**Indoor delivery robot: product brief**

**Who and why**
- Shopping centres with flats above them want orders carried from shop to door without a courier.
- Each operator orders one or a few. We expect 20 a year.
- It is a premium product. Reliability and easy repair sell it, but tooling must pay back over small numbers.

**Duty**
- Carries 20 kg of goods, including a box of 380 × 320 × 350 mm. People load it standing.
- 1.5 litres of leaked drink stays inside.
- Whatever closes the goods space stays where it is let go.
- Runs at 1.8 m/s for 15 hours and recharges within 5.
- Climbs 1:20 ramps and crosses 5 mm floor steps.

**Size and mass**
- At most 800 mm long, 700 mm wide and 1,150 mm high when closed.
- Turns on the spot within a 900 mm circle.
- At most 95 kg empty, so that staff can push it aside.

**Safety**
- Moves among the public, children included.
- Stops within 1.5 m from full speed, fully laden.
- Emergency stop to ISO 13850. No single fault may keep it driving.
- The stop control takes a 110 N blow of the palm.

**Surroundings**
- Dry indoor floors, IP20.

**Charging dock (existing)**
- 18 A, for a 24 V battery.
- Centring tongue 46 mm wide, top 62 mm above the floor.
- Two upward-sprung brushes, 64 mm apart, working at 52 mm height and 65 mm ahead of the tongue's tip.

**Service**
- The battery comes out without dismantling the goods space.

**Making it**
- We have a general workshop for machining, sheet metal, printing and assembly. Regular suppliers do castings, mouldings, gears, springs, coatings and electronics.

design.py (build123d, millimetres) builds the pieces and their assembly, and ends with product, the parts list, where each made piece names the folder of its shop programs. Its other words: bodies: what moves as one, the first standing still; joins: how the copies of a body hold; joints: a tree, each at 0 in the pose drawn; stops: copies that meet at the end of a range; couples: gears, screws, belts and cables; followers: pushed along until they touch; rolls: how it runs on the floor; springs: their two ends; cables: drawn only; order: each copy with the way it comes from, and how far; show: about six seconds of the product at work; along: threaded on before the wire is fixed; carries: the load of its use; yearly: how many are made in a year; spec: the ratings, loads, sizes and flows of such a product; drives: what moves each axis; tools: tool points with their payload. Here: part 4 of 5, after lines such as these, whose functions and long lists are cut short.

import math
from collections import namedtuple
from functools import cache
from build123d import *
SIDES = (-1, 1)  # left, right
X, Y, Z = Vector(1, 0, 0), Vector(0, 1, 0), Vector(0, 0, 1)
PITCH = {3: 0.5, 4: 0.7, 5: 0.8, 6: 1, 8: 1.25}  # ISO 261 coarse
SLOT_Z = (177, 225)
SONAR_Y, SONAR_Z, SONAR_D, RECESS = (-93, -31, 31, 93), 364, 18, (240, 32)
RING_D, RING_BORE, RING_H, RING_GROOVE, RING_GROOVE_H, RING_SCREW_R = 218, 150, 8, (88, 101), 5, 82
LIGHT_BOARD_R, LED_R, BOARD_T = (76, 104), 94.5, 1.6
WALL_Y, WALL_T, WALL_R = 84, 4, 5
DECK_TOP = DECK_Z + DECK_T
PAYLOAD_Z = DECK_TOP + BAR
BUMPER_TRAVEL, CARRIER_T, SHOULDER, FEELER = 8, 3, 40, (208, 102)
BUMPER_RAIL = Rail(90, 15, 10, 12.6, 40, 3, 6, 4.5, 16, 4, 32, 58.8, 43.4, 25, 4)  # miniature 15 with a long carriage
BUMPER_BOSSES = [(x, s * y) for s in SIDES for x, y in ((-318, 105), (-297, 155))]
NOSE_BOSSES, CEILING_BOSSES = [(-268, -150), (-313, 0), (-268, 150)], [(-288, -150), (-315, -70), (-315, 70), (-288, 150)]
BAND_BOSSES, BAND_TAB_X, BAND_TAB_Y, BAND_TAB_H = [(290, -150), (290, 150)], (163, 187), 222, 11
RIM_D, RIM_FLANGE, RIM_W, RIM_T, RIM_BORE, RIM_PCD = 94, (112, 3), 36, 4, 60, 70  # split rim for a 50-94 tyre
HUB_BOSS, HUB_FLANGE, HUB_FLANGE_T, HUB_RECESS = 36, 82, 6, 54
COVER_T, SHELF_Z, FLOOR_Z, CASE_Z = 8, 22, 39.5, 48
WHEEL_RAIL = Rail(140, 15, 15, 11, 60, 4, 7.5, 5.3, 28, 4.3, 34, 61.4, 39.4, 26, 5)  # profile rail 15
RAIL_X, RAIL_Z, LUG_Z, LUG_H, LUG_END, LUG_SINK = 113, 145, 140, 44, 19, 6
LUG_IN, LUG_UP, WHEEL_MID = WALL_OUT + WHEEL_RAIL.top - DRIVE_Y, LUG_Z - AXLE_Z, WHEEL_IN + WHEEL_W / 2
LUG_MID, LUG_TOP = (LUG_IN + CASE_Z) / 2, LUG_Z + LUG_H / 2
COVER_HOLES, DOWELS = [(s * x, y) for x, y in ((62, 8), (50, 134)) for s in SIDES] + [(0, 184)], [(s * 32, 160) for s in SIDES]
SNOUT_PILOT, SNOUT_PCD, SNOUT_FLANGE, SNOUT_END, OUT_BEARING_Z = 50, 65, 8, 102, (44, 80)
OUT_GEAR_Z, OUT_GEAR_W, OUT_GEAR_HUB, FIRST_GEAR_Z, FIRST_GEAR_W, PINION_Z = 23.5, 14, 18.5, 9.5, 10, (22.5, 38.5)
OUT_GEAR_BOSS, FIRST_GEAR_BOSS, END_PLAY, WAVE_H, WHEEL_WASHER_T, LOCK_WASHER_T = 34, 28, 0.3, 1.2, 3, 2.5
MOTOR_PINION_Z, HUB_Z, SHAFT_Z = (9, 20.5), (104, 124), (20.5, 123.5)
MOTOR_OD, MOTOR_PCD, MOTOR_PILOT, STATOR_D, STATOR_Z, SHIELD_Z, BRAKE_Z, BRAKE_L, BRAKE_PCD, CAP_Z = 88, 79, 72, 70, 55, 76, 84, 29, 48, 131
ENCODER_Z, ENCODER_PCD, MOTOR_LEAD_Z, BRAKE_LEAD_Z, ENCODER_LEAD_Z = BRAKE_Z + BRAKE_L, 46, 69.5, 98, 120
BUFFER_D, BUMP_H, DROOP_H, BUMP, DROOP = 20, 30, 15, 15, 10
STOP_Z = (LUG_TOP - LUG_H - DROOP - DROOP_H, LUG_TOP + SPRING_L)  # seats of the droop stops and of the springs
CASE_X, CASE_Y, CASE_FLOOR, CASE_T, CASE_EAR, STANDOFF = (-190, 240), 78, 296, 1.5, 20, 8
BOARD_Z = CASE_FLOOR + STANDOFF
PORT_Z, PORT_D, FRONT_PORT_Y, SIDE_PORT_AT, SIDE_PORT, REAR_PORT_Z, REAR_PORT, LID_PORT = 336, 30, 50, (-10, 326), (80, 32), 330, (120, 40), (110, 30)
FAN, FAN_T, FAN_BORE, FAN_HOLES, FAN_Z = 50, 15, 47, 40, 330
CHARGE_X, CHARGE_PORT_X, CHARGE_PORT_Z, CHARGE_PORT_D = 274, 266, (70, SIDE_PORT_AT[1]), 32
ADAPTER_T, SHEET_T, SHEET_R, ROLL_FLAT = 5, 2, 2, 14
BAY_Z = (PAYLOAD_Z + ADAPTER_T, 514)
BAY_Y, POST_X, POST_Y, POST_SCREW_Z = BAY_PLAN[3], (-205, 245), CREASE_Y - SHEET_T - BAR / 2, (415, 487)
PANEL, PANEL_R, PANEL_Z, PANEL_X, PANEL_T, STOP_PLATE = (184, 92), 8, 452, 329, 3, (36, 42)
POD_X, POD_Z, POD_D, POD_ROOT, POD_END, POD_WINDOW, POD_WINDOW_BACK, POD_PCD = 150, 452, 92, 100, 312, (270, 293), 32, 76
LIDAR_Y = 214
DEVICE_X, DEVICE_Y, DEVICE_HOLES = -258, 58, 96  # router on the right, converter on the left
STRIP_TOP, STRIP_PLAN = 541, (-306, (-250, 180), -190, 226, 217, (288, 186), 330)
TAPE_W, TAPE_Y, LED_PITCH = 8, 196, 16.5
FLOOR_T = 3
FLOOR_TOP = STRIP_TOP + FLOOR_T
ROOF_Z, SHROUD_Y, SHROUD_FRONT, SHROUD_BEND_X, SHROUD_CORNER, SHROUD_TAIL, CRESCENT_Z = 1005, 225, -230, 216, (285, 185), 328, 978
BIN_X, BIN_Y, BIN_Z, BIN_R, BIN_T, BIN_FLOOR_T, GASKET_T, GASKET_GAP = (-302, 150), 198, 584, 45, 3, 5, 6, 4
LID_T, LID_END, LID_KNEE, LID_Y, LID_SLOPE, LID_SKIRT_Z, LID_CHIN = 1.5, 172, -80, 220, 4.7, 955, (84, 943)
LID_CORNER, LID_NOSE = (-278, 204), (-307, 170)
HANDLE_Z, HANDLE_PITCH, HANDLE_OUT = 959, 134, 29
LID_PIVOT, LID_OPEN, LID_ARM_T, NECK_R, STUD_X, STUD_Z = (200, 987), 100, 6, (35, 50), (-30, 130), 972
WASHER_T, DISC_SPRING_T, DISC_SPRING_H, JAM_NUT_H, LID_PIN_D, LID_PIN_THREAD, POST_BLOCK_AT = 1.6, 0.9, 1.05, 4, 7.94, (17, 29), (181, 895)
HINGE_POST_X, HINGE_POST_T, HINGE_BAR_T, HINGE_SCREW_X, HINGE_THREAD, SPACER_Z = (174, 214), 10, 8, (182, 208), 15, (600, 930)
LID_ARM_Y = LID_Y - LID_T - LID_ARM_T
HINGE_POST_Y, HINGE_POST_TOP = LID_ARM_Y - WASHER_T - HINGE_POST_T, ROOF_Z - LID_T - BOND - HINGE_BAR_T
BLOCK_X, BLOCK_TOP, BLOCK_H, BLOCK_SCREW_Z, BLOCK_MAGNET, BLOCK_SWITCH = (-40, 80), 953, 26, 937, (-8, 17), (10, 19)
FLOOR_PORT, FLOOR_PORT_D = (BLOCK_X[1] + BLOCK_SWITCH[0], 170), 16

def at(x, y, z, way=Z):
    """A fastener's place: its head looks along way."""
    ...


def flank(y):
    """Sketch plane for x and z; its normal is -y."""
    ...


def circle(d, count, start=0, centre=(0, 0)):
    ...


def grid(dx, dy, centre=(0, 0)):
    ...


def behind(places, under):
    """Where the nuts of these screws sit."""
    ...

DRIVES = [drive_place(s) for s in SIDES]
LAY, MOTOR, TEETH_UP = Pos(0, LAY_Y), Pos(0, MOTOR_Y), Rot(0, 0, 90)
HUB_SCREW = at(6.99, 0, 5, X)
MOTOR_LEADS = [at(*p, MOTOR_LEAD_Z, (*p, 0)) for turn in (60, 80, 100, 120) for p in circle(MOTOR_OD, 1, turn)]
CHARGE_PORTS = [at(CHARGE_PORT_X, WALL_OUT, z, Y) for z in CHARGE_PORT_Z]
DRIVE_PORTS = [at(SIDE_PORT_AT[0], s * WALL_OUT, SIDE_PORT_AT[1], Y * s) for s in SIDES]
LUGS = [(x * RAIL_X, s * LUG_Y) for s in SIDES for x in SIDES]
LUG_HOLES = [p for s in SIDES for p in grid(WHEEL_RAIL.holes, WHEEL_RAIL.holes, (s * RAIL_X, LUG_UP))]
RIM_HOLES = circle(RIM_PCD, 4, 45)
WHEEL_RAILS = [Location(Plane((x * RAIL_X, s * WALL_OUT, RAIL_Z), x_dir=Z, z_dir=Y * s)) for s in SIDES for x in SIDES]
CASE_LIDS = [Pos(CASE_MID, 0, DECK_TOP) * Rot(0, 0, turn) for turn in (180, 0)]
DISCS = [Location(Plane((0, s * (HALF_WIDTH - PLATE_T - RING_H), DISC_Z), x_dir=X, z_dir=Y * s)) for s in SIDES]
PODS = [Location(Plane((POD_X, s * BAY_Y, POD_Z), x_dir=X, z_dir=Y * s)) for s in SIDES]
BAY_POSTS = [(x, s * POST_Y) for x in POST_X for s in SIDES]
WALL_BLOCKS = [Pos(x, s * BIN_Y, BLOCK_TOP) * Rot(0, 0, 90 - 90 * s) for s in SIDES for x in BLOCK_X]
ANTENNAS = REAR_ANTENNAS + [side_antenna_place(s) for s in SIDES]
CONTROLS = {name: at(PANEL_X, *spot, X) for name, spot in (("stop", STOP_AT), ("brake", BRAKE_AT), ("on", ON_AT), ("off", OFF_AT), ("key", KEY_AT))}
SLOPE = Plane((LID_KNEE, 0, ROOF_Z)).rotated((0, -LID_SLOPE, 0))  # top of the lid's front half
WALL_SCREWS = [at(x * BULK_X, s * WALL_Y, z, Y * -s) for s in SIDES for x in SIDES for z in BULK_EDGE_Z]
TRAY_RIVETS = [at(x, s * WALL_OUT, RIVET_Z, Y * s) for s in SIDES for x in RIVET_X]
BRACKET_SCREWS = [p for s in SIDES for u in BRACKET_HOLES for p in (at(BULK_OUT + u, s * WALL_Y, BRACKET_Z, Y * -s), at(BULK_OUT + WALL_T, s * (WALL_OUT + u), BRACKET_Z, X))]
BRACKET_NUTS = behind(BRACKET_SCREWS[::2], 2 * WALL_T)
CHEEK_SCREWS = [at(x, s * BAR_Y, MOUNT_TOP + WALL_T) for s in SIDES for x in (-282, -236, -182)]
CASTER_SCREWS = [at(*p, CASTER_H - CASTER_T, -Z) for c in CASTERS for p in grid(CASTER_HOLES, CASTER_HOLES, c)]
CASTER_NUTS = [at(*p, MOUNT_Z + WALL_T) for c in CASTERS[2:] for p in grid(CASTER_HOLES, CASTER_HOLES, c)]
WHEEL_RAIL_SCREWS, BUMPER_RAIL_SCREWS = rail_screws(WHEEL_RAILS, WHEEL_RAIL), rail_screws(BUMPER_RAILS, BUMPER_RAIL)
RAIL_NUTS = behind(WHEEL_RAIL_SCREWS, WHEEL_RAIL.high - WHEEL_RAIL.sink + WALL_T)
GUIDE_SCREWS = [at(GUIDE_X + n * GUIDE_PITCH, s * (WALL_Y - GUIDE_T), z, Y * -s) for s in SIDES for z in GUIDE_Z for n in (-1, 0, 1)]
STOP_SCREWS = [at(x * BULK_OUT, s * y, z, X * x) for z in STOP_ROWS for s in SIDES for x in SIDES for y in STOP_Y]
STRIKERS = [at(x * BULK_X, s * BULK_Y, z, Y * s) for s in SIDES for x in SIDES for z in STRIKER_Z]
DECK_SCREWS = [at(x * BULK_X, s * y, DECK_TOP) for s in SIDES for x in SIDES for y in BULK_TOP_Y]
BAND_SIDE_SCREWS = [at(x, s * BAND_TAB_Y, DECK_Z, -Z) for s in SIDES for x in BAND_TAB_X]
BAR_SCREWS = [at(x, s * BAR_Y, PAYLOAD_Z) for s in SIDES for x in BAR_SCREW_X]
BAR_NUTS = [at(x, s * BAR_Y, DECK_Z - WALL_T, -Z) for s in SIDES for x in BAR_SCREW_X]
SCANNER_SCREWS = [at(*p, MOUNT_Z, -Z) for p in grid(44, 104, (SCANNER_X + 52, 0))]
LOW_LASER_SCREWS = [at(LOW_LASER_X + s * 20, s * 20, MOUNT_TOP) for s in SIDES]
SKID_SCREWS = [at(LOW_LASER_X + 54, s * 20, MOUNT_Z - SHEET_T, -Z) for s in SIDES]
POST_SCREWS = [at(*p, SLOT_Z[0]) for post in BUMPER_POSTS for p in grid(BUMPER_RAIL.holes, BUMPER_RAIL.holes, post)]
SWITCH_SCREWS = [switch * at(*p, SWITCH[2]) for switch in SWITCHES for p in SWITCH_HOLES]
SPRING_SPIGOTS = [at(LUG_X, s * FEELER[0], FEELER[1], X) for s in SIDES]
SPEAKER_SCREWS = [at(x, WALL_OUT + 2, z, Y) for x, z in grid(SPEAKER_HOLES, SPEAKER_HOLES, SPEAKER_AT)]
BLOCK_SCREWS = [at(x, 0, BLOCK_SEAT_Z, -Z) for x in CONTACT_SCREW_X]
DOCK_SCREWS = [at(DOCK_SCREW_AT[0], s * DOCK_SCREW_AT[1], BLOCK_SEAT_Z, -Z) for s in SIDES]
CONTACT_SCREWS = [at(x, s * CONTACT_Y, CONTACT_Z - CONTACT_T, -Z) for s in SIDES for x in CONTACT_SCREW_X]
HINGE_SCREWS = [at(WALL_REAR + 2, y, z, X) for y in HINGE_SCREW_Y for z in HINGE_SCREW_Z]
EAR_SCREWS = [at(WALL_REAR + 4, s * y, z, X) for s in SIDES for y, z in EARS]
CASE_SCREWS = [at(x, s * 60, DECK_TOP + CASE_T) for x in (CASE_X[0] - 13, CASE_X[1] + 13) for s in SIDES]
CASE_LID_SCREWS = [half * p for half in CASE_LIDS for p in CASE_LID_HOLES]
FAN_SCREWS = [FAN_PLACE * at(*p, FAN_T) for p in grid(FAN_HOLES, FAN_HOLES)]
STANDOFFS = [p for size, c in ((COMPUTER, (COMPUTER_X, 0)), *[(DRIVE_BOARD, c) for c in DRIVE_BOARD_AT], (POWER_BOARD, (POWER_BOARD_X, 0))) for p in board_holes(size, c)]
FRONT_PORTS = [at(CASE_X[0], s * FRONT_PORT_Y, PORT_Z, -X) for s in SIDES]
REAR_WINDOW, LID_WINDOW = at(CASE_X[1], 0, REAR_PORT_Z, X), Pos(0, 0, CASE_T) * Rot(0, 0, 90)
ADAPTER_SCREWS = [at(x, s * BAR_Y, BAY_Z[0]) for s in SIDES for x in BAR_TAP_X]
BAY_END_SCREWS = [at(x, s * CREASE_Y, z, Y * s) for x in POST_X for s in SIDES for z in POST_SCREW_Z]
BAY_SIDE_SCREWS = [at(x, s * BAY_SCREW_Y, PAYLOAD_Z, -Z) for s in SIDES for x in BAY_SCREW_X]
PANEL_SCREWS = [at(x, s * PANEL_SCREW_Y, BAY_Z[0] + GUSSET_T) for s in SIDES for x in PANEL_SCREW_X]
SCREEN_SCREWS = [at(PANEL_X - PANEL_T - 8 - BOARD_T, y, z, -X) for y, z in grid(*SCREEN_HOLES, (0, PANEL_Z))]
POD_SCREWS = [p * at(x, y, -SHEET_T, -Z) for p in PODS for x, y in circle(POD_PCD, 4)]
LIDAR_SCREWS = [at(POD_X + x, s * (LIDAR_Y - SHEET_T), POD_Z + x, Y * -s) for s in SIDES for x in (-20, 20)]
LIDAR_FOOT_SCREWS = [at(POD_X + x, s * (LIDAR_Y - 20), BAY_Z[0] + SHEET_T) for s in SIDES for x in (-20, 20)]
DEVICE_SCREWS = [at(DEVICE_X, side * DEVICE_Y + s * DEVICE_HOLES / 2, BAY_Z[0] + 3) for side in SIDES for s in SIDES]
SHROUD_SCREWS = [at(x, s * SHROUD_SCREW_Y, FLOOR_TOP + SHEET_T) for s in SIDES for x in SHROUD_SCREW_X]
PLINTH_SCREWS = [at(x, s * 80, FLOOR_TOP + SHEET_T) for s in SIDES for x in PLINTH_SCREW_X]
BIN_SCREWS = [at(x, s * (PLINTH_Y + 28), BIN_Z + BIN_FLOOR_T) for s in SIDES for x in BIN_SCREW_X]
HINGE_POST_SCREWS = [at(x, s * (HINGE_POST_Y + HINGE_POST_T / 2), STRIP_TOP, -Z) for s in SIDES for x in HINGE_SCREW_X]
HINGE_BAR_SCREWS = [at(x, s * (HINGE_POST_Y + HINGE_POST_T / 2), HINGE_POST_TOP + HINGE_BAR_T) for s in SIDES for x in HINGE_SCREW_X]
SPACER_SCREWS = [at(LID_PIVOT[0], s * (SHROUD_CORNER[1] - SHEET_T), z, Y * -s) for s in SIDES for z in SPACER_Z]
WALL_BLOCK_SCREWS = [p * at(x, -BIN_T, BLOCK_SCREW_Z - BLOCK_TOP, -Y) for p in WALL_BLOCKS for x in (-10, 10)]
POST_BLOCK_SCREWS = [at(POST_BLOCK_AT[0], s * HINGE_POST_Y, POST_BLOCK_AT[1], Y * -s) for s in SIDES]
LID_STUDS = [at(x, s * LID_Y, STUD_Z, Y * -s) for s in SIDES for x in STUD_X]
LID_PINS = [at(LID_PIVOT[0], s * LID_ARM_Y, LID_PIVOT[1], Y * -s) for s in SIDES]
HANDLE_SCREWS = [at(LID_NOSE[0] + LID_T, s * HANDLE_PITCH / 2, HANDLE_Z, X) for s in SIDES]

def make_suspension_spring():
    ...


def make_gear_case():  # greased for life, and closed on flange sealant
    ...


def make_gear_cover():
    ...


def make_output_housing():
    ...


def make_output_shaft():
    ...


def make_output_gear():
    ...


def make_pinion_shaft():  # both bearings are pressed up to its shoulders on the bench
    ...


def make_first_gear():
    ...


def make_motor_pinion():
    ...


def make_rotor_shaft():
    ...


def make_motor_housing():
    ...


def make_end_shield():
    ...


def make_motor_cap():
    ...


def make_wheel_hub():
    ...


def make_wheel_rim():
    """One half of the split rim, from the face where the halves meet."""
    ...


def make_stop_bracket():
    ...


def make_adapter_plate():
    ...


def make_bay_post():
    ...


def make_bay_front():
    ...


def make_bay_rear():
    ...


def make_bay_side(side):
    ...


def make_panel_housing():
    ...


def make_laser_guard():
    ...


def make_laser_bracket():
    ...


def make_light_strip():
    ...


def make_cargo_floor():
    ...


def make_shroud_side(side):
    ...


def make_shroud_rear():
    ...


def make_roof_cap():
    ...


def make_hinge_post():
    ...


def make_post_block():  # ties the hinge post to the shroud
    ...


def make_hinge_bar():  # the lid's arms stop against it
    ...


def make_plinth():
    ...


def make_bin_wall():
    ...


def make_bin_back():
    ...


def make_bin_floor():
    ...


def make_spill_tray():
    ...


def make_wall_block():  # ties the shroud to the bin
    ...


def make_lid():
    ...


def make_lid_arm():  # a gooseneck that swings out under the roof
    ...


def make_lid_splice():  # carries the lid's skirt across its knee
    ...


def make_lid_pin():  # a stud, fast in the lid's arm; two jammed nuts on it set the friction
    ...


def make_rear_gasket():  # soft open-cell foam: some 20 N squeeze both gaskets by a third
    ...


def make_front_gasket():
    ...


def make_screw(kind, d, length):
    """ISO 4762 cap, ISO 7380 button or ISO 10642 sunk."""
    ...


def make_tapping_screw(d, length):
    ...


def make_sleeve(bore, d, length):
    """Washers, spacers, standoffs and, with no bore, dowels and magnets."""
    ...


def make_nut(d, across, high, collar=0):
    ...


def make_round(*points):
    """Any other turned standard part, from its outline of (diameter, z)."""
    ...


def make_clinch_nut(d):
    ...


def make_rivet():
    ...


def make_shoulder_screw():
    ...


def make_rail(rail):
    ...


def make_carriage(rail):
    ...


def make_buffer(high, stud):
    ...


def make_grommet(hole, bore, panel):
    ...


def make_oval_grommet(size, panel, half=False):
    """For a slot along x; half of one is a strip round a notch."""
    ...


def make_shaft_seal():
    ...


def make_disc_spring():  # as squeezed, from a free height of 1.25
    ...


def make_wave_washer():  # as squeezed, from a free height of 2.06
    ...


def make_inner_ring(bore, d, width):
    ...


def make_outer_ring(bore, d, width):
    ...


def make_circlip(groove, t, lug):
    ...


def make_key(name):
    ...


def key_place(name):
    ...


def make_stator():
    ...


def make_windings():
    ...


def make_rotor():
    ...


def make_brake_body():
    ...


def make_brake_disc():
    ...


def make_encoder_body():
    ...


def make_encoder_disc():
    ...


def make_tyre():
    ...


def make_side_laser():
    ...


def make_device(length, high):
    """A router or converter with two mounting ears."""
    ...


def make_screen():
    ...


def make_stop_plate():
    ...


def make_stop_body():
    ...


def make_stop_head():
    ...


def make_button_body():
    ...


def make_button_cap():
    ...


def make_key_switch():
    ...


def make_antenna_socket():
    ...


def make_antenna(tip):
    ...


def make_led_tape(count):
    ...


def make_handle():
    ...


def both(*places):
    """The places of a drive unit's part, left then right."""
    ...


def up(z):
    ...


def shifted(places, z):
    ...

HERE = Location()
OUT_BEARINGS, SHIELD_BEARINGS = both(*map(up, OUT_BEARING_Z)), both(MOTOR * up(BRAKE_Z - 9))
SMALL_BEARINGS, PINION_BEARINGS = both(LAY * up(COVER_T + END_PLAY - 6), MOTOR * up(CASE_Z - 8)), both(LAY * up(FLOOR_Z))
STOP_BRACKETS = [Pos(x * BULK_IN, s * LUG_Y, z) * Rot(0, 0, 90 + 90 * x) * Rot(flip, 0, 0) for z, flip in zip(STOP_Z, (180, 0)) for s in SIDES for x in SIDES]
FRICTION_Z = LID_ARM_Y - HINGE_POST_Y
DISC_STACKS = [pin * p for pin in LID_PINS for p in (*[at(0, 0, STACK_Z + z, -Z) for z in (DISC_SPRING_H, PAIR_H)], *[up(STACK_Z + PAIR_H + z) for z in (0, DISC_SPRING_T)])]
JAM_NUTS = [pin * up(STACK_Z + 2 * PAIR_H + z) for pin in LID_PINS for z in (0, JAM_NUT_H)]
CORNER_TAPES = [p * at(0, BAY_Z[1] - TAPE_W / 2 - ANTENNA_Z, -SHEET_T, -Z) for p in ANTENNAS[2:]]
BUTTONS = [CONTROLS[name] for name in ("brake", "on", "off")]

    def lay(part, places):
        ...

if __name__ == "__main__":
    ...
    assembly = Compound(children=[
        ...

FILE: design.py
        *lay(make_sleeve(3, 4.2, STANDOFF), [Pos(*p, CASE_FLOOR) for p in STANDOFFS]),  # Standoff
        *lay(make_grommet(PORT_D, 24, CASE_T), FRONT_PORTS),  # Front grommet
        *lay(make_oval_grommet(LID_PORT, CASE_T, True), [half * LID_WINDOW for half in CASE_LIDS]),  # Lid edging
        *lay(make_grommet(CHARGE_PORT_D, 25, WALL_T), CHARGE_PORTS),  # Wall grommet
        REAR_WINDOW * make_oval_grommet(REAR_PORT, CASE_T),  # Rear grommet-1
        *lay(make_oval_grommet(SIDE_PORT, WALL_T), DRIVE_PORTS),  # Drive grommet
        Pos(*FLOOR_PORT, FLOOR_TOP) * make_grommet(FLOOR_PORT_D, 12, FLOOR_T),  # Floor grommet-1
        *lay(make_gear_case(), DRIVES),  # Gear case
        *lay(make_gear_cover(), DRIVES),  # Gear cover
        *lay(make_output_housing(), DRIVES),  # Output housing
        *lay(make_output_shaft(), both(TEETH_UP)),  # Output shaft
        *lay(make_output_gear(), both(up(OUT_GEAR_Z) * TEETH_UP)),  # Output gear
        *lay(make_pinion_shaft(), both(LAY * TEETH_UP)),  # Pinion shaft
        *lay(make_first_gear(), both(LAY * up(FIRST_GEAR_Z) * TEETH_UP)),  # First gear
        *lay(make_motor_pinion(), both(MOTOR * up(MOTOR_PINION_Z[0]) * TEETH_UP)),  # Motor pinion
        *lay(make_rotor_shaft(), both(MOTOR * TEETH_UP)),  # Rotor shaft
        *lay(make_motor_housing(), both(MOTOR)),  # Motor housing
        *lay(make_end_shield(), both(MOTOR)),  # End shield
        *lay(make_motor_cap(), both(MOTOR)),  # Motor cap
        *lay(make_stator(), both(MOTOR * up(STATOR_Z))),  # Stator
        *lay(make_windings(), both(MOTOR * up(STATOR_Z))),  # Windings
        *lay(make_rotor(), both(MOTOR * up(STATOR_Z))),  # Rotor
        *lay(make_brake_body(), both(MOTOR * up(BRAKE_Z))),  # Brake body
        *lay(make_brake_disc(), both(MOTOR * up(BRAKE_Z) * TEETH_UP)),  # Brake disc
        *lay(make_encoder_body(), both(MOTOR * up(ENCODER_Z))),  # Encoder body
        *lay(make_encoder_disc(), both(MOTOR * up(ENCODER_Z))),  # Encoder disc
        *lay(make_round((0, 0), (3, 0), (3, -2.5), (2, -3), (0, -3)), both(MOTOR * up(ENCODER_Z) * HUB_SCREW)),  # Encoder screw
        *lay(make_sleeve(5.5, 8.3, 8), shifted(both(*[MOTOR * p for p in MOTOR_LEADS]), -8)),  # Lead bush
        *lay(make_wheel_hub(), both(TEETH_UP)),  # Wheel hub
        *lay(make_wheel_rim(), both(at(0, 0, WHEEL_MID, -Z), up(WHEEL_MID))),  # Wheel rim
        *lay(make_tyre(), both(up(WHEEL_MID))),  # Tyre
        *lay(make_screw("cap", 5, 20), both(*[Pos(*p, WHEEL_MID + RIM_T + HUB_FLANGE_T) for p in RIM_HOLES])),  # Rim screw
        *lay(make_nut(5, 8, 4.7, 1.5), both(*[at(*p, WHEEL_MID - RIM_T, -Z) for p in RIM_HOLES])),  # Rim nut
        *lay(make_inner_ring(20, 42, 12), OUT_BEARINGS),  # Output bearing inner
        *lay(make_outer_ring(20, 42, 12), OUT_BEARINGS),  # Output bearing outer
        *lay(make_inner_ring(12, 24, 6), SMALL_BEARINGS),  # Shaft bearing inner
        *lay(make_outer_ring(12, 24, 6), SMALL_BEARINGS),  # Shaft bearing outer
        *lay(make_inner_ring(10, 22, 6), PINION_BEARINGS),  # Pinion bearing inner
        *lay(make_outer_ring(10, 22, 6), PINION_BEARINGS),  # Pinion bearing outer
        *lay(make_inner_ring(10, 22, 6), SHIELD_BEARINGS),  # Shield bearing inner
        *lay(make_outer_ring(10, 22, 6), SHIELD_BEARINGS),  # Shield bearing outer
        *lay(make_wave_washer(), shifted(SHIELD_BEARINGS, 6)),  # Wave washer
        *lay(make_shaft_seal(), both(at(0, 0, SNOUT_END - 1, -Z))),  # Shaft seal
        *lay(make_sleeve(20.1, 26, 2), both(up(OUT_GEAR_Z + OUT_GEAR_HUB))),  # Gear spacer
        *lay(make_circlip(19, 1.2, 4), both(up(OUT_GEAR_Z - 1.2))),  # Gear circlip
        *lay(make_key("gear"), both(key_place("gear"), key_place("wheel"))),  # Output key
        *lay(make_key("first"), both(LAY * key_place("first"))),  # Layshaft key
        *lay(make_key("pinion"), both(MOTOR * key_place("pinion"))),  # Pinion key
        *lay(make_key("brake"), both(MOTOR * key_place("brake"))),  # Brake key
        *lay(make_round((0, 0), (4, 0), (5, 0.5), (5, 11.5), (4, 12), (0, 12)), both(*[Pos(*p, COVER_T - 5) for p in DOWELS])),  # Dowel
        *lay(make_sleeve(9, 28, WHEEL_WASHER_T), both(up(HUB_Z[1]))),  # Wheel washer
        *lay(make_sleeve(8.7, 13.5, LOCK_WASHER_T), both(up(HUB_Z[1] + WHEEL_WASHER_T))),  # Wheel lock washer
        *lay(make_screw("button", 8, 16), both(up(HUB_Z[1] + WHEEL_WASHER_T + LOCK_WASHER_T))),  # Wheel screw
        *lay(make_screw("button", 5, 16), both(*[at(*p, 0, -Z) for p in COVER_HOLES])),  # Gear cover screw
        *lay(make_screw("cap", 5, 16), both(*[Pos(*p, CASE_Z + SNOUT_FLANGE) for p in circle(SNOUT_PCD, 4, 45)])),  # Output screw
        *lay(make_screw("cap", 4, 45), both(*[MOTOR * Pos(*p, BRAKE_Z) for p in circle(MOTOR_PCD, 4, 45)])),  # Motor screw
        *lay(make_screw("cap", 3, 35), both(*[MOTOR * Pos(*p, ENCODER_Z) for p in circle(BRAKE_PCD, 3, 270)])),  # Brake screw
        *lay(make_screw("button", 3, 6), both(*[MOTOR * Pos(*p, ENCODER_Z + 2) for p in circle(ENCODER_PCD, 2)])),  # Encoder ear screw
        *lay(make_screw("cap", 3, 10), both(*[MOTOR * Pos(*p, BRAKE_Z + 3) for p in circle(MOTOR_PCD, 2)])),  # Motor cap screw
        *lay(make_rail(WHEEL_RAIL), WHEEL_RAILS),  # Wheel rail
        *lay(make_carriage(WHEEL_RAIL), [p * Pos(LUG_Z - RAIL_Z, 0) for p in WHEEL_RAILS]),  # Wheel carriage
        *lay(make_screw("cap", 4, 16), WHEEL_RAIL_SCREWS),  # Wheel rail screw
        *lay(make_clinch_nut(4), RAIL_NUTS),  # Rail nut
        *lay(make_screw("cap", 4, 30), both(*[Pos(*p, CASE_Z - LUG_SINK) for p in LUG_HOLES])),  # Lug screw
        *lay(make_stop_bracket(), STOP_BRACKETS),  # Stop bracket
        *lay(make_buffer(DROOP_H, 6), [at(*p, STOP_Z[0]) for p in LUGS]),  # Droop stop
        *lay(make_buffer(BUMP_H, 6), [at(*p, z, way) for z, way in ((LUG_TOP, Z), (STOP_Z[1], -Z)) for p in LUGS]),  # Bump stop
        *lay(make_suspension_spring(), [Pos(*p, LUG_TOP) for p in LUGS]),  # Suspension spring
        HERE * make_adapter_plate(),  # Adapter plate-1
        *lay(make_bay_post(), [Pos(*p, BAY_Z[0]) for p in BAY_POSTS]),  # Bay post
        HERE * make_bay_front(),  # Bay front-1
        HERE * make_bay_rear(),  # Bay rear-1
        HERE * make_bay_side(-1),  # Left bay side-1
        HERE * make_bay_side(1),  # Right bay side-1
        HERE * make_panel_housing(),  # Panel housing-1
        at(PANEL_X - PANEL_T - 8 - BOARD_T, 0, PANEL_Z, X) * make_screen(),  # Screen-1
        CONTROLS["stop"] * make_stop_plate(),  # Stop button plate-1
        CONTROLS["stop"] * up(1) * make_stop_body(),  # Stop button body-1
        CONTROLS["stop"] * up(1) * make_stop_head(),  # Stop button head-1
        CONTROLS["stop"] * up(-PANEL_T - 5) * make_sleeve(22, 27, 5),  # Stop button nut-1
        *lay(make_button_body(), BUTTONS),  # Button body
        CONTROLS["brake"] * make_button_cap(),  # Brake button-1
        CONTROLS["on"] * make_button_cap(),  # On button-1
        CONTROLS["off"] * make_button_cap(),  # Off button-1
        CONTROLS["key"] * make_key_switch(),  # Key switch-1
        *lay(make_sleeve(16, 20, 4), shifted(BUTTONS + [CONTROLS["key"]], -PANEL_T - 4)),  # Button nut
        *lay(make_laser_guard(), PODS),  # Laser guard
        *lay(make_side_laser(), shifted(PODS, LIDAR_Y - BAY_Y)),  # Side laser
        *lay(make_laser_bracket(), [Pos(POD_X, s * LIDAR_Y, BAY_Z[0]) * Rot(0, 0, 90 - 90 * s) for s in SIDES]),  # Laser bracket
        *lay(make_antenna_socket(), ANTENNAS),  # Antenna socket
        *lay(make_nut(6.35, 8, 2), ANTENNAS),  # Antenna nut
        *lay(make_antenna(7), ANTENNAS[:2]),  # Rear antenna
        *lay(make_antenna(12), ANTENNAS[2:]),  # Side antenna
        Pos(DEVICE_X, DEVICE_Y, BAY_Z[0]) * make_device(84, 25),  # Router-1
        Pos(DEVICE_X, -DEVICE_Y, BAY_Z[0]) * make_device(56, 22),  # Converter-1
        *lay(make_led_tape(23), [at(0, s * TAPE_Y, STRIP_TOP, -Z) for s in SIDES]),  # LED tape
        *lay(make_led_tape(5), CORNER_TAPES),  # Corner LED tape
        HERE * make_light_strip(),  # Light strip-1
        HERE * make_cargo_floor(),  # Cargo floor-1
        HERE * make_shroud_side(-1),  # Left shroud-1
        HERE * make_shroud_side(1),  # Right shroud-1
        HERE * make_shroud_rear(),  # Rear shroud-1
        HERE * make_roof_cap(),  # Roof cap-1
        *lay(make_hinge_post(), [Pos(0, s * (HINGE_POST_Y + HINGE_POST_T / 2)) for s in SIDES]),  # Hinge post
        *lay(make_post_block(), behind(POST_BLOCK_SCREWS, HINGE_POST_T)),  # Post block
        HERE * make_hinge_bar(),  # Hinge bar-1

        *lay(make_sleeve(5.3, 10, HINGE_POST_Y - SHROUD_CORNER[1]), shifted(SPACER_SCREWS, SHROUD_CORNER[1] - SHEET_T - HINGE_POST_Y)),  # Shroud spacer
        HERE * make_plinth(),  # Plinth-1
        HERE * make_bin_wall(),  # Bin wall-1
        HERE * make_bin_back(),  # Bin back-1
        HERE * make_bin_floor(),  # Bin floor-1
        Pos(sum(BIN_X) / 2, 0, BIN_Z + BIN_FLOOR_T) * make_spill_tray(),  # Spill tray-1
        *lay(make_wall_block(), WALL_BLOCKS),  # Wall block
        *lay(make_sleeve(0, 10, 3), [p * Pos(*BLOCK_MAGNET, -3) for p in WALL_BLOCKS]),  # Lid magnet
        WALL_BLOCKS[3] * Pos(*BLOCK_SWITCH, -31) * make_sleeve(0, 6.5, 30),  # Lid switch-1
        HERE * make_lid(),  # Lid-1
        *lay(make_lid_arm(), [Location(flank(y)) for y in (-LID_ARM_Y, LID_ARM_Y + LID_ARM_T)]),  # Lid arm
        *lay(make_lid_splice(), [Pos(LID_KNEE - 2, s * (LID_Y - LID_T - 0.1), STUD_Z + 5) * Rot(90 - 90 * s, 0, 0) for s in SIDES]),  # Lid splice
        *lay(make_lid_pin(), LID_PINS),  # Lid pin
        *lay(make_sleeve(8.4, 16, WASHER_T), [pin * up(z) for pin in LID_PINS for z in (0, FRICTION_Z)]),  # Friction washer
        *lay(make_sleeve(8.4, 16, WASHER_T), shifted(LID_PINS, FRICTION_Z + WASHER_T)),  # Thrust washer
        *lay(make_disc_spring(), DISC_STACKS),  # Disc spring
        *lay(make_nut(8, 13, JAM_NUT_H), JAM_NUTS),  # Jam nut
        up(ROOF_Z - LID_T) * make_rear_gasket(),  # Rear gasket-1
        Location(SLOPE.offset(-LID_T)) * Pos(-LID_KNEE, 0) * make_front_gasket(),  # Front gasket-1
        at(LID_NOSE[0], 0, HANDLE_Z, -X) * make_handle(),  # Handle-1
        *lay(make_round((0, 0), (4, 0), (4, 14.5), (3.1, 15), (0, 15)), LID_STUDS),  # Lid stud
        *lay(make_nut(4, 7, 3.2, 1.8), shifted(LID_STUDS, LID_T + LID_ARM_T)),  # Lid nut
        *lay(make_screw("button", 4, 8), HANDLE_SCREWS),  # Handle screw
        *lay(make_screw("button", 5, 16), WALL_SCREWS),  # Wall screw
        *lay(make_rivet(), TRAY_RIVETS),  # Tray rivet
        *lay(make_screw("button", 6, 16), BRACKET_SCREWS[::2]),  # Bracket wall screw
        *lay(make_screw("button", 6, 12), BRACKET_SCREWS[1::2]),  # Bracket bulkhead screw
        *lay(make_nut(6, 10, 5.2, 1.8), BRACKET_NUTS),  # Bracket nut
        *lay(make_screw("button", 6, 12), CHEEK_SCREWS),  # Cheek screw
        *lay(make_screw("button", 6, 10), CASTER_SCREWS[:8]),  # Front caster screw
        *lay(make_screw("button", 6, 16), CASTER_SCREWS[8:]),  # Rear caster screw
        *lay(make_nut(6, 10, 5.2, 1.8), CASTER_NUTS),  # Caster nut
        *lay(make_screw("sunk", 4, 10), GUIDE_SCREWS),  # Guide screw
        *lay(make_screw("button", 6, 16), STOP_SCREWS),  # Stop screw
        *lay(make_screw("cap", 5, 10), STRIKERS),  # Striker screw
        *lay(make_screw("button", 5, 16), DECK_SCREWS),  # Deck screw
        *lay(make_screw("sunk", 6, 35), BAR_SCREWS),  # Bar screw
        *lay(make_clinch_nut(6), BAR_NUTS),  # Bar nut
        *lay(make_screw("button", 5, 20), SCANNER_SCREWS),  # Scanner screw
        *lay(make_screw("button", 3, 12), LOW_LASER_SCREWS),  # Low laser screw
        *lay(make_screw("button", 4, 10), SKID_SCREWS),  # Skid screw
        *lay(make_screw("cap", 3, 12), BUMPER_RAIL_SCREWS),  # Bumper rail screw
        *lay(make_screw("cap", 3, 35), SWITCH_SCREWS),  # Switch screw
        *lay(make_screw("cap", 3, 50), POST_SCREWS),  # Post screw
        *lay(make_shoulder_screw(), SPRING_SPIGOTS),  # Spring spigot
        *lay(make_nut(6, 10, 5.2, 1.8), behind(SPRING_SPIGOTS, CARRIER_T)),  # Spigot nut
        *lay(make_tapping_screw(3.9, 13), [Pos(*p, SLOT_Z[0]) for p in BUMPER_BOSSES]),  # Bumper screw
        *lay(make_tapping_screw(3.9, 13), [at(*p, SLOT_Z[1], -Z) for p in CEILING_BOSSES]),  # Ceiling screw
        *lay(make_tapping_screw(3.9, 19), [Pos(*p, DECK_TOP) for p in NOSE_BOSSES + BAND_BOSSES]),  # Cover screw
        *lay(make_tapping_screw(3.9, 13), BAND_SIDE_SCREWS),  # Band side screw
        *lay(make_screw("button", 3, 6), SPEAKER_SCREWS),  # Speaker screw
        *lay(make_screw("button", 3, 16), BLOCK_SCREWS),  # Contact block screw
        *lay(make_screw("button", 3, 16), DOCK_SCREWS),  # Dock guide screw
        *lay(make_screw("sunk", 3, 8), CONTACT_SCREWS),  # Contact screw
        *lay(make_screw("button", 4, 6), HINGE_SCREWS),  # Hinge screw
        *lay(make_screw("cap", 5, 10), EAR_SCREWS),  # Ear screw
        *lay(make_clinch_nut(5), behind(EAR_SCREWS, 4 + WALL_T)),  # Ear nut
        *lay(make_screw("button", 3, 8), [d * at(*p, -BOARD_T, -Z) for d in DISCS for p in circle(2 * RING_SCREW_R, 4, 45)]),  # Light board screw
        *lay(make_screw("button", 4, 8), CASE_SCREWS),  # Controller screw
        *lay(make_screw("button", 4, 6), CASE_LID_SCREWS),  # Controller lid screw
        *lay(make_screw("button", 4, 20), FAN_SCREWS),  # Fan screw
        *lay(make_clinch_nut(4), behind(FAN_SCREWS, FAN_T + CASE_T)),  # Fan nut
        *lay(make_screw("button", 3, 6), [Pos(*p, BOARD_Z + BOARD_T) for p in STANDOFFS]),  # Board screw
        *lay(make_screw("cap", 6, 20), ADAPTER_SCREWS),  # Adapter screw
        *lay(make_screw("cap", 6, 20), [at(*p, PAYLOAD_Z, -Z) for p in BAY_POSTS]),  # Bay post screw
        *lay(make_screw("button", 6, 16), [Pos(*p, FLOOR_TOP) for p in BAY_POSTS]),  # Floor screw
        *lay(make_screw("button", 4, 12), BAY_END_SCREWS),  # Bay end screw
        *lay(make_screw("button", 5, 10), BAY_SIDE_SCREWS),  # Bay side screw
        *lay(make_clinch_nut(5), behind(BAY_SIDE_SCREWS, ADAPTER_T + SHEET_T)),  # Bay side nut
        *lay(make_sleeve(4.3, 9, 0.8), PANEL_SCREWS),  # Panel washer
        *lay(make_screw("button", 4, 12), shifted(PANEL_SCREWS, 0.8)),  # Panel screw
        *lay(make_tapping_screw(2.9, 9.5), SCREEN_SCREWS),  # Screen screw
        *lay(make_tapping_screw(3.9, 13), POD_SCREWS),  # Guard screw
        *lay(make_screw("button", 3, 8), LIDAR_SCREWS),  # Side laser screw
        *lay(make_screw("button", 4, 8), LIDAR_FOOT_SCREWS),  # Laser bracket screw
        *lay(make_screw("button", 4, 8), DEVICE_SCREWS),  # Device screw
        *lay(make_screw("button", 5, 8), SHROUD_SCREWS),  # Shroud screw
        *lay(make_screw("button", 5, 8), PLINTH_SCREWS),  # Plinth screw
        *lay(make_clinch_nut(5), behind(SHROUD_SCREWS + PLINTH_SCREWS, SHEET_T + FLOOR_T)),  # Floor nut
        *lay(make_screw("sunk", 4, 10), BIN_SCREWS),  # Bin screw
        *lay(make_clinch_nut(4), behind(BIN_SCREWS, BIN_FLOOR_T + SHEET_T)),  # Bin nut
        *lay(make_screw("button", 5, 16), HINGE_POST_SCREWS),  # Hinge post screw
        *lay(make_screw("sunk", 5, 20), HINGE_BAR_SCREWS),  # Hinge bar screw
        *lay(make_screw("cap", 5, 25), SPACER_SCREWS),  # Spacer screw
        *lay(make_tapping_screw(3.9, 13), WALL_BLOCK_SCREWS),  # Wall block screw
        *lay(make_tapping_screw(3.9, 19), POST_BLOCK_SCREWS),  # Post block screw
    ])


# ======== Product
def made(material, finish, *names, **more):
    return {name: {"folder": name.lower().replace(" ", "_"), "material": material, "finish": finish, **more} for name in names}


def stock(size, *names, **more):
    return {name: {"bought": size, **more} for name in names}


def unit(label, material, finish, grams, **more):
    return {"bought": label, "material": material, "finish": finish, "grams": grams, **more}


def thread(male, d, start, end, pitch=None):
    return {"male": male, "d": d, "pitch": pitch or PITCH[d], "from": list(start), "to": list(end)}


def sockets(points, d, z0, z1):
    return [thread(False, d, (*p, z0), (*p, z1)) for p in points]


def carriage(label, rail, grams):
    return unit(label, "bearing steel", "ground steel", grams, threads=sockets(grid(rail.holes, rail.holes), rail.screw, rail.top, rail.top - rail.deep))


def one(*names):
    return [f"{name}-1" for name in names]


def run(name, last, first=1):
    return [f"{name}-{k}" for k in range(first, last + 1)]


def of(k, name, each=1, *which):
    """The copies on side k (0 left, 1 right) of a piece that comes so often on each side."""
    return [f"{name}-{k * each + n}" for n in which or range(1, each + 1)]


def each_of(k, *names):
    return [copy for name in names for copy in of(k, name)]


def put(copies, way=None, travel=60):
    return {"put": copies, "from": list(Vector(way)), "travel": travel} if way else {"put": copies}


def lead(copies, *moves):
    return {"put": copies, "path": [list(Vector(m)) for m in moves]}


def drive_in(name, places, first=1, travel=40):
    """Steps for fasteners, each along its own axis."""
    ways = {}
    for k, place in enumerate(places, first):
        ways.setdefault(tuple(round(v, 4) for v in Plane(place).z_dir), []).append(f"{name}-{k}")
    return [put(copies, way, travel) for way, copies in ways.items()]


def group(name, *steps):
    return {"group": name, "steps": list(steps)}


def hinge(name, on, moves, point, axis, **more):
    return {"name": name, "type": "hinge", "on": on, "moves": moves, "at": list(point), "axis": list(axis), **more}


AL_SHEET, AL_BAR, GEAR_STEEL = "aluminium 5052-H32", "aluminium 6061-T6", "case-hardening steel 16MnCr5"
WHITE, GREY, BLACK, WHITE_PAINT, BLACK_PAINT = "#eef0f2 plastic", "#b9bec4 plastic", "#17191c plastic", "#eef0f2 paint", "#1d1f22 paint"
MOTOR_UNIT = "frameless torque motor 70 x 10, bore 40, 0.75 N m, Hall sensors, 24 V winding"
BRAKE_UNIT, ENCODER_UNIT = "spring-applied brake 1 N m, 24 V, stays open at 12 V, bore 8, 56 x 29", "optical kit encoder 5 V, 1024 lines, bore 8"
CASTER_UNIT = "spring-loaded swivel castor, top plate 76 x 76, 75 x 41 conductive rubber, 90 kg, 100 N preload, 250 N at 8 mm"
SCANNER_UNIT = "safety laser scanner 24 V 5 W, 4 m field, 240 degrees, Ethernet, fields switched by two encoder inputs"
HINGE_UNIT, LATCH_UNIT, STOP_UNIT = "butt hinge 150 x 60, stainless", "quarter-turn cam latch 16 mm with wing knob", "emergency stop button 22 mm, 2 NC contacts, 24 V 3 A"
BUTTON_UNIT, SWITCH_UNIT = "lit push button 16 mm, 24 V 1 A", "V3 microswitch with a straight lever, 5 A 250 V"
HANDS = ("left", "right")

PIECES = {
    **made("ABS", WHITE, "Nose cover", "Bumper cover", "Door cover", "Left corner cover", "Right corner cover", "Sonar band", "Disc cap", "Front name plate", "Rear name plate"),
    **made("ABS", GREY, "Left side cover", "Right side cover"),
    **made("ABS", BLACK, "Bin wall", "Bin back", "Bin floor"),
    **made("acrylic", "#9cc2ff plastic", "Light strip", "Light ring"),
    **made("PP", "#3a3d40 plastic", "Spill tray"),
    **made("PA12", GREY, "Left band side", "Right band side", "Panel housing", "Slot filler"),
    **made("PA12", WHITE, "Laser guard"),
    **made("PA12", BLACK, "Nose frame", "Bumper frame", "Door frame", "Left band rib", "Right band rib", "Left corner rib", "Right corner rib", "Magnet cup", "Contact block", "Motor cap", "Wall block", "Post block",
           "Battery guide", "Battery runner", "Dock guide"),
    # Cut edges of sheet are broken 0.2 to 0.5: small pieces are tumbled, large blanks are brushed on both faces before bending and coating
    **made(AL_SHEET, BLACK_PAINT, "Left wall", "Right wall", "Bulkhead", "Bumper carrier", "Slot ceiling", "Plinth"),
    **made(AL_SHEET, "aluminium", "Battery tray", "Caster bracket", "Deck", "Battery door", "Laser skid", "Controller case", "Controller lid", "Adapter plate", "Laser bracket", "Front plate", "Lid splice"),
    **made(AL_SHEET, WHITE_PAINT, "Bay front", "Bay rear", "Left bay side", "Right bay side", "Cargo floor", "Left shroud", "Right shroud", "Rear shroud", "Roof cap", "Lid"),
    **made(AL_BAR, "aluminium", "Load bar", "Bay post", "Hinge post", "Hinge bar", "Stop bracket", "Gear case", "Gear cover", "Bumper post", "Output housing", "Motor housing", "Wheel rim"),
    **made(GEAR_STEEL, "steel", "Output gear", "Pinion shaft", "First gear", "Motor pinion"),
    **made("alloy steel 42CrMo4", "steel", "Output shaft", "Rotor shaft"),
    **made("steel C45", "blackened steel", "End shield", "Wheel hub"),
    **made("alloy steel 42CrMo4", "blackened steel", "Lid pin", threads=[thread(True, 5, (0, 0, -1.2), (0, 0, -LID_ARM_T - 1)), thread(True, 8, *[(0, 0, z) for z in LID_PIN_THREAD])]),
    **made("structural steel S355", "zinc steel", "Lid arm", threads=sockets([LID_PIVOT], 5, 0, LID_ARM_T)),
    **made("copper", "nickel", "Charging contact"),
    **made("foam", "black foam", "Front gasket", "Rear gasket"),
    **made("spring steel", "steel", "Suspension spring", "Bumper spring"),
    **made("FR4", "green", "Light board", "Drive board", "Power board"),

    "Battery": unit("LiFePO4 battery pack 25.6 V 72 Ah with protection board, thermistor, 60 A fuse and wake input", "cased cells", "#2b2e33 paint", 19000),
    "Computer": unit("navigation computer 24 V 25 W with gyroscope, radio, 5 Ethernet ports and heat sink", "aluminium", "black anodised aluminium", 520),
    "Fan": unit("axial fan 50 x 50 x 15, 12 V 1.2 W, 21 m3/h", "PBT", BLACK, 31),
    "Router": unit("mobile network router 12 V 7 W, 4 antenna sockets", "aluminium", "dark grey paint", 290),
    "Converter": unit("DC converter 24 V to 12 V 60 W", "aluminium", "aluminium", 210),
    "Scanner body": unit(SCANNER_UNIT, "die-cast aluminium", "#e8b80e paint", 1000, threads=sockets(grid(44, 104, (52, 0)), 5, 0, 9)),
    "Scanner head": unit(SCANNER_UNIT, "PC", BLACK, 300),
    "Low laser": unit("laser range scanner 24 V 3 W, Ethernet", "PC", BLACK, 190, threads=sockets([(s * 20, s * 20) for s in SIDES], 3, 0, -8)),
    "Side laser": unit("laser range scanner 24 V 3 W, 270 degrees, Ethernet", "PC", BLACK, 210, threads=sockets(grid(40, 40), 3, 0, 8)),
    "Sonar": unit("ultrasonic sensor M18 x 1, 12 V 0.3 W", "PBT", BLACK, 12, threads=[thread(True, SONAR_D, (0, 0, 0), (0, 0, -18), 1)]),
    "Sonar ring": unit("silicone flat seal 18 x 21 x 1.5", "silicone", "black rubber", 0.1),
    "Sonar nut": unit("panel nut M18 x 1", "PA6", BLACK, 1, threads=[thread(False, SONAR_D, (0, 0, 0), (0, 0, 4), 1)]),
    "Loudspeaker": unit("loudspeaker 66 mm 8 ohm 5 W", "steel", BLACK, 120),
    "Bumper switch": unit(SWITCH_UNIT, "PBT", BLACK, 5.6),
    "Switch lever": unit(SWITCH_UNIT, "stainless steel", "stainless steel", 0.5),
    "Wheel rail": unit("profile rail 15, 140 long", "bearing steel", "ground steel", 200),
    "Wheel carriage": carriage("ball carriage for profile rail 15, standard, 11.4 kN", WHEEL_RAIL, 180),
    "Bumper rail": unit("profile rail miniature 15, 90 long", "stainless steel", "ground steel", 95),
    "Bumper carriage": carriage("ball carriage for profile rail miniature 15, long, 6.37 kN", BUMPER_RAIL, 92),
    "Spring spigot": unit("shoulder screw 8 x 40, M6, ISO 7379, 12.9", "alloy steel 12.9", "blackened steel", 23, threads=[thread(True, 6, (0, 0, -2.6), (0, 0, -11))]),
    "Lid switch": unit("inductive proximity switch 6.5 mm, 24 V, PNP, 2 mm range", "stainless steel", "stainless steel", 8),
    "Screen": unit("colour display module 3.5 inch, 5 V 1 W", "glass", "#10151f plastic", 70),
    "Stop button body": unit(STOP_UNIT, "PA6", "#e8b80e plastic", 30, threads=[thread(True, 22, (0, 0, 0), (0, 0, -13), 1)]),
    "Stop button head": unit(STOP_UNIT, "PA6", "#c8201c plastic", 10),
    "Stop button plate": unit("yellow legend plate 36 x 42 for a 22 mm stop button", "PVC", "#e8b80e plastic", 1),
    "Stop button nut": unit("panel nut M22 x 1", "PA6", BLACK, 2, threads=[thread(False, 22, (0, 0, 0), (0, 0, 5), 1)]),
    "Button body": unit(BUTTON_UNIT, "PA6", BLACK, 8, threads=[thread(True, 16, (0, 0, 0), (0, 0, -12), 1)]),
    "Brake button": unit(BUTTON_UNIT, "PC", "#e0951c plastic", 1),
    "On button": unit(BUTTON_UNIT, "PC", "#2c9a45 plastic", 1),
    "Off button": unit(BUTTON_UNIT, "PC", "#c8201c plastic", 1),
    "Key switch": unit("key switch 16 mm, 24 V 1 A", "zinc", "chrome", 22, threads=[thread(True, 16, (0, 0, 0), (0, 0, -12), 1)]),
    "Button nut": unit("panel nut M16 x 1", "PA6", BLACK, 1, threads=[thread(False, 16, (0, 0, 0), (0, 0, 4), 1)]),
    "Antenna socket": unit("SMA bulkhead socket", "brass", "brass", 4, threads=[thread(True, 6.35, (0, 0, -SHEET_T), (0, 0, 10), 0.706)]),
    "Antenna nut": unit("SMA nut 1/4-36", "brass", "brass", 0.4, threads=[thread(False, 6.35, (0, 0, 0), (0, 0, 2), 0.706)]),
    **{f"{name} antenna": unit(f"{kind} rod antenna 170 mm with SMA plug", "TPE", BLACK, grams, threads=[thread(False, 6.35, (0, 0, 4), (0, 0, 10), 0.706)])
       for name, kind, grams in (("Rear", "wireless network", 24), ("Side", "mobile network", 28))},
    "LED tape": unit("side-emitting LED tape blue 12 V 3 W, self-adhesive", "polyimide", "#4f8dff plastic", 6),
    "Corner LED tape": unit("side-emitting LED tape blue 12 V 0.7 W, self-adhesive", "polyimide", "#4f8dff plastic", 1.3),
    "Plate tape": unit("double-sided foam mounting pad 20 x 50 x 1.6", "foam", "black foam", 0.2),
    "Handle": unit("bow handle 8 x 134, M4", "stainless steel", "stainless steel", 60, threads=sockets([(s * HANDLE_PITCH / 2, 0) for s in SIDES], 4, 0, 8)),
    "Hinge frame leaf": unit(HINGE_UNIT, "stainless steel", "stainless steel", 100),
    "Hinge door leaf": unit(HINGE_UNIT, "stainless steel", "stainless steel", 85),
    "Latch body": unit(LATCH_UNIT, "zinc", "chrome", 26, threads=[thread(True, 16, (0, 0, 0), (0, 0, -20), 1)]),
    "Latch knob": unit(LATCH_UNIT, "zinc", BLACK, 20),
    "Latch tongue": unit("cam latch tongue 35 mm", "steel", "zinc steel", 14),
    "Latch nut": unit("panel nut M16 x 1, steel", "steel", "zinc steel", 3, threads=[thread(False, 16, (0, 0, 0), (0, 0, 3), 1)]),
    "Caster plate": unit(CASTER_UNIT, "steel", "zinc steel", 140),
    "Caster fork": unit(CASTER_UNIT, "steel", "zinc steel", 230),
    "Caster arm": unit(CASTER_UNIT, "steel", "zinc steel", 100),
    "Caster spring": unit(CASTER_UNIT, "spring steel", "zinc steel", 9),
    "Caster wheel": unit(CASTER_UNIT, "rubber on PP", "#4a4d50 rubber", 170),
    "Tyre": unit("foam-filled non-marking tyre 200 x 50 (50-94) for a split rim", "rubber", "#55585b rubber", 950),
    "Stator": unit(MOTOR_UNIT, "laminated silicon steel", "steel", 89),
    "Windings": unit(MOTOR_UNIT, "copper, potted", "copper", 106),
    "Rotor": unit(MOTOR_UNIT, "steel ring with neodymium magnets", "nickel", 72),
    "Brake body": unit(BRAKE_UNIT, "mild steel S235", "zinc steel", 305, threads=sockets(circle(ENCODER_PCD, 2), 3, BRAKE_L, BRAKE_L - 5)),
    "Brake disc": unit(BRAKE_UNIT, "steel hub, aluminium disc with linings", "black linings", 25),
    "Encoder body": unit(ENCODER_UNIT, "PC", BLACK, 18),
    "Encoder disc": unit(ENCODER_UNIT, "aluminium", "aluminium", 3, threads=[thread(False, 3, (7, 0, 5), (4, 0, 5))]),
    "Shaft seal": unit("rotary shaft seal 25 x 42 x 7, type A, NBR", "rubber NBR", "black rubber", 9),
    "Gear spacer": unit("spacer ring 20 x 26 x 2, ground", "steel", "steel", 3.3),
    "Gear circlip": unit("shaft circlip DIN 471 20 x 1.2, groove 19 x 1.3", "spring steel", "blackened steel", 1.3, flexible=True),
    "Output key": unit("parallel key DIN6885 A 6 x 6 x 14, steel C45", "steel C45", "steel", 3.6),
    "Layshaft key": unit("parallel key DIN6885 A 5 x 5 x 10, steel C45", "steel C45", "steel", 1.8),
    "Pinion key": unit("parallel key DIN6885 A 3 x 3 x 8, steel C45", "steel C45", "steel", 0.5),
    "Brake key": unit("parallel key DIN6885 A 2 x 2 x 8, steel C45", "steel C45", "steel", 0.2),
    "Wheel washer": unit("washer DIN 440 R, 9 x 28 x 3", "steel", "zinc steel", 13),
    "Wheel lock washer": unit("wedge lock washer pair M8, 8.7 x 13.5 x 2.5", "steel", "zinc steel", 1.6),
    "Wave washer": unit("wave spring washer for bearing 608, 21.6 x 17.8 x 0.3, 30 N", "spring steel", "steel", 0.3, flexible=True),
    "Droop stop": unit("rubber bump stop 20 x 15, M6 x 6 stud", "rubber", "black rubber", 10, threads=[thread(True, 6, (0, 0, 0), (0, 0, -6))]),
    "Bump stop": unit("rubber bump stop 20 x 30, M6 x 6 stud", "rubber", "black rubber", 15, threads=[thread(True, 6, (0, 0, 0), (0, 0, -6))]),
    "Door buffer": unit("rubber bump stop 20 x 30, M6 x 18 stud", "rubber", "black rubber", 17, threads=[thread(True, 6, (0, 0, 0), (0, 0, -18))]),
    "Front grommet": unit("rubber grommet for a 30 mm hole, 30 x 24, 1.5 mm panel", "rubber", "black rubber", 4),
    "Lid edging": unit("rubber edge strip for a 1.5 mm panel, 125 long", "rubber", "black rubber", 5),
    "Wall grommet": unit("rubber grommet for a 32 mm hole, 32 x 25, 4 mm panel", "rubber", "black rubber", 5.5),
    "Rear grommet": unit("oval rubber grommet for a 120 x 40 slot, 1.5 mm panel", "rubber", "black rubber", 11),
    "Drive grommet": unit("oval rubber grommet for an 80 x 32 slot, 4 mm panel", "rubber", "black rubber", 9),
    "Floor grommet": unit("rubber grommet for a 16 mm hole, 16 x 12, 3 mm panel", "rubber", "black rubber", 1),
    "Lead bush": unit("rubber cable bush 8.3 x 5.5 x 8", "silicone", "black rubber", 0.3),
    "Tray rivet": unit("blind rivet 4.8 x 12, dome, aluminium, grip 6 to 8", "aluminium", "aluminium", 1.2, set=True),
    "Scanner spacer": unit("aluminium spacer 5.3 x 10 x 6", "aluminium", "aluminium", 0.9),
    "Switch spacer": unit("aluminium round spacer M3 x 20, plain, outside 6", "aluminium", "aluminium", 1.1),
    "Shroud spacer": unit("aluminium spacer 5.3 x 10 x 16", "aluminium", "aluminium", 2.4),
    "Disc spring": unit("disc spring DIN 2093 A, 16 x 8.2 x 0.9, 1010 N", "spring steel", "blackened steel", 1),
    "Friction washer": unit("friction washer 8.4 x 16 x 1.6, phenolic cotton laminate", "phenolic laminate", "#6b4a2b plastic", 0.3),
    **stock("BEARING 6004", "Output bearing inner", "Output bearing outer"),
    **stock("BEARING 6901", "Shaft bearing inner", "Shaft bearing outer"),
    **stock("BEARING 6900", "Pinion bearing inner", "Pinion bearing outer", "Shield bearing inner", "Shield bearing outer"),
    **stock("MAGNET 10x3", "Cover magnet", "Lid magnet"),
    **stock("ISO4026 M3x3", "Encoder screw"),
    **stock("ISO2338 5x12", "Dowel"),
    **stock("ISO7089 M4", "Panel washer"),
    **stock("INSERT M3x4", "Contact insert"),
    **stock("ISO7089 M8", "Thrust washer"),
    **stock("STANDOFF M3x8", "Standoff"),
    **stock("STUD M4x15", "Lid stud"),
    **stock("CLINCH M4", "Bin nut", "Rail nut", "Fan nut"),
    **stock("CLINCH M5", "Ear nut", "Bay side nut", "Floor nut"),
    **stock("CLINCH M6", "Bar nut"),
    **stock("ISO4035 M8", "Jam nut"),
    **stock("ISO10511 M4", "Lid nut"),
    **stock("ISO7040 M5", "Rim nut"),
    **stock("ISO7040 M6", "Bracket nut", "Caster nut", "Spigot nut", "Buffer nut"),
    # Screws in the drive units and the chassis, and the lid's pins, are set with medium threadlocker
    # The bin screws are bedded in neutral silicone, so that a spill stays in the bin
    **stock("ISO7380 M3x6", "Speaker screw", "Board screw", "Encoder ear screw"),
    **stock("ISO7380 M3x8", "Light board screw", "Side laser screw"),
    **stock("ISO7380 M3x12", "Low laser screw"),
    **stock("ISO7380 M3x16", "Contact block screw", "Dock guide screw"),
    **stock("ISO7380 M4x6", "Hinge screw", "Controller lid screw"),
    **stock("ISO7380 M4x8", "Handle screw", "Controller screw", "Laser bracket screw", "Device screw"),
    **stock("ISO7380 M4x10", "Skid screw"),
    **stock("ISO7380 M4x12", "Bay end screw", "Panel screw"),
    **stock("ISO7380 M4x20", "Fan screw"),
    **stock("ISO7380 M5x8", "Shroud screw", "Plinth screw"),
    **stock("ISO7380 M5x10", "Bay side screw"),
    **stock("ISO7380 M5x16", "Gear cover screw", "Wall screw", "Deck screw", "Hinge post screw"),
    **stock("ISO7380 M5x20", "Scanner screw"),
    **stock("ISO7380 M6x10", "Front caster screw"),
    **stock("ISO7380 M6x12", "Cheek screw", "Bracket bulkhead screw"),
    **stock("ISO7380 M6x16", "Bracket wall screw", "Rear caster screw", "Stop screw", "Floor screw"),
    **stock("ISO7380 M8x16", "Wheel screw"),
    **stock("ISO4762 M3x10", "Motor cap screw"),
    **stock("ISO4762 M3x12", "Bumper rail screw"),
    **stock("ISO4762 M3x35", "Brake screw", "Switch screw"),
    **stock("ISO4762 M3x50", "Post screw"),
    **stock("ISO4762 M4x16", "Wheel rail screw"),
    **stock("ISO4762 M4x30", "Lug screw"),
    **stock("ISO4762 M4x45", "Motor screw"),
    **stock("ISO4762 M5x10", "Striker screw", "Ear screw"),
    **stock("ISO4762 M5x16", "Output screw"),
    **stock("ISO4762 M5x20", "Rim screw"),
    **stock("ISO4762 M5x25", "Spacer screw"),
    **stock("ISO4762 M6x20", "Adapter screw", "Bay post screw"),
    **stock("ISO10642 M3x8", "Contact screw"),
    **stock("ISO10642 M4x10", "Bin screw", "Guide screw"),
    **stock("ISO10642 M5x20", "Hinge bar screw"),
    **stock("ISO10642 M6x35", "Bar screw"),
    **stock("TAPPING 2.9x9.5", "Screen screw"),
    **stock("TAPPING 3.9x13", "Bumper screw", "Ceiling screw", "Band side screw", "Guard screw", "Wall block screw"),
    **stock("TAPPING 3.9x19", "Cover screw", "Post block screw"),
}
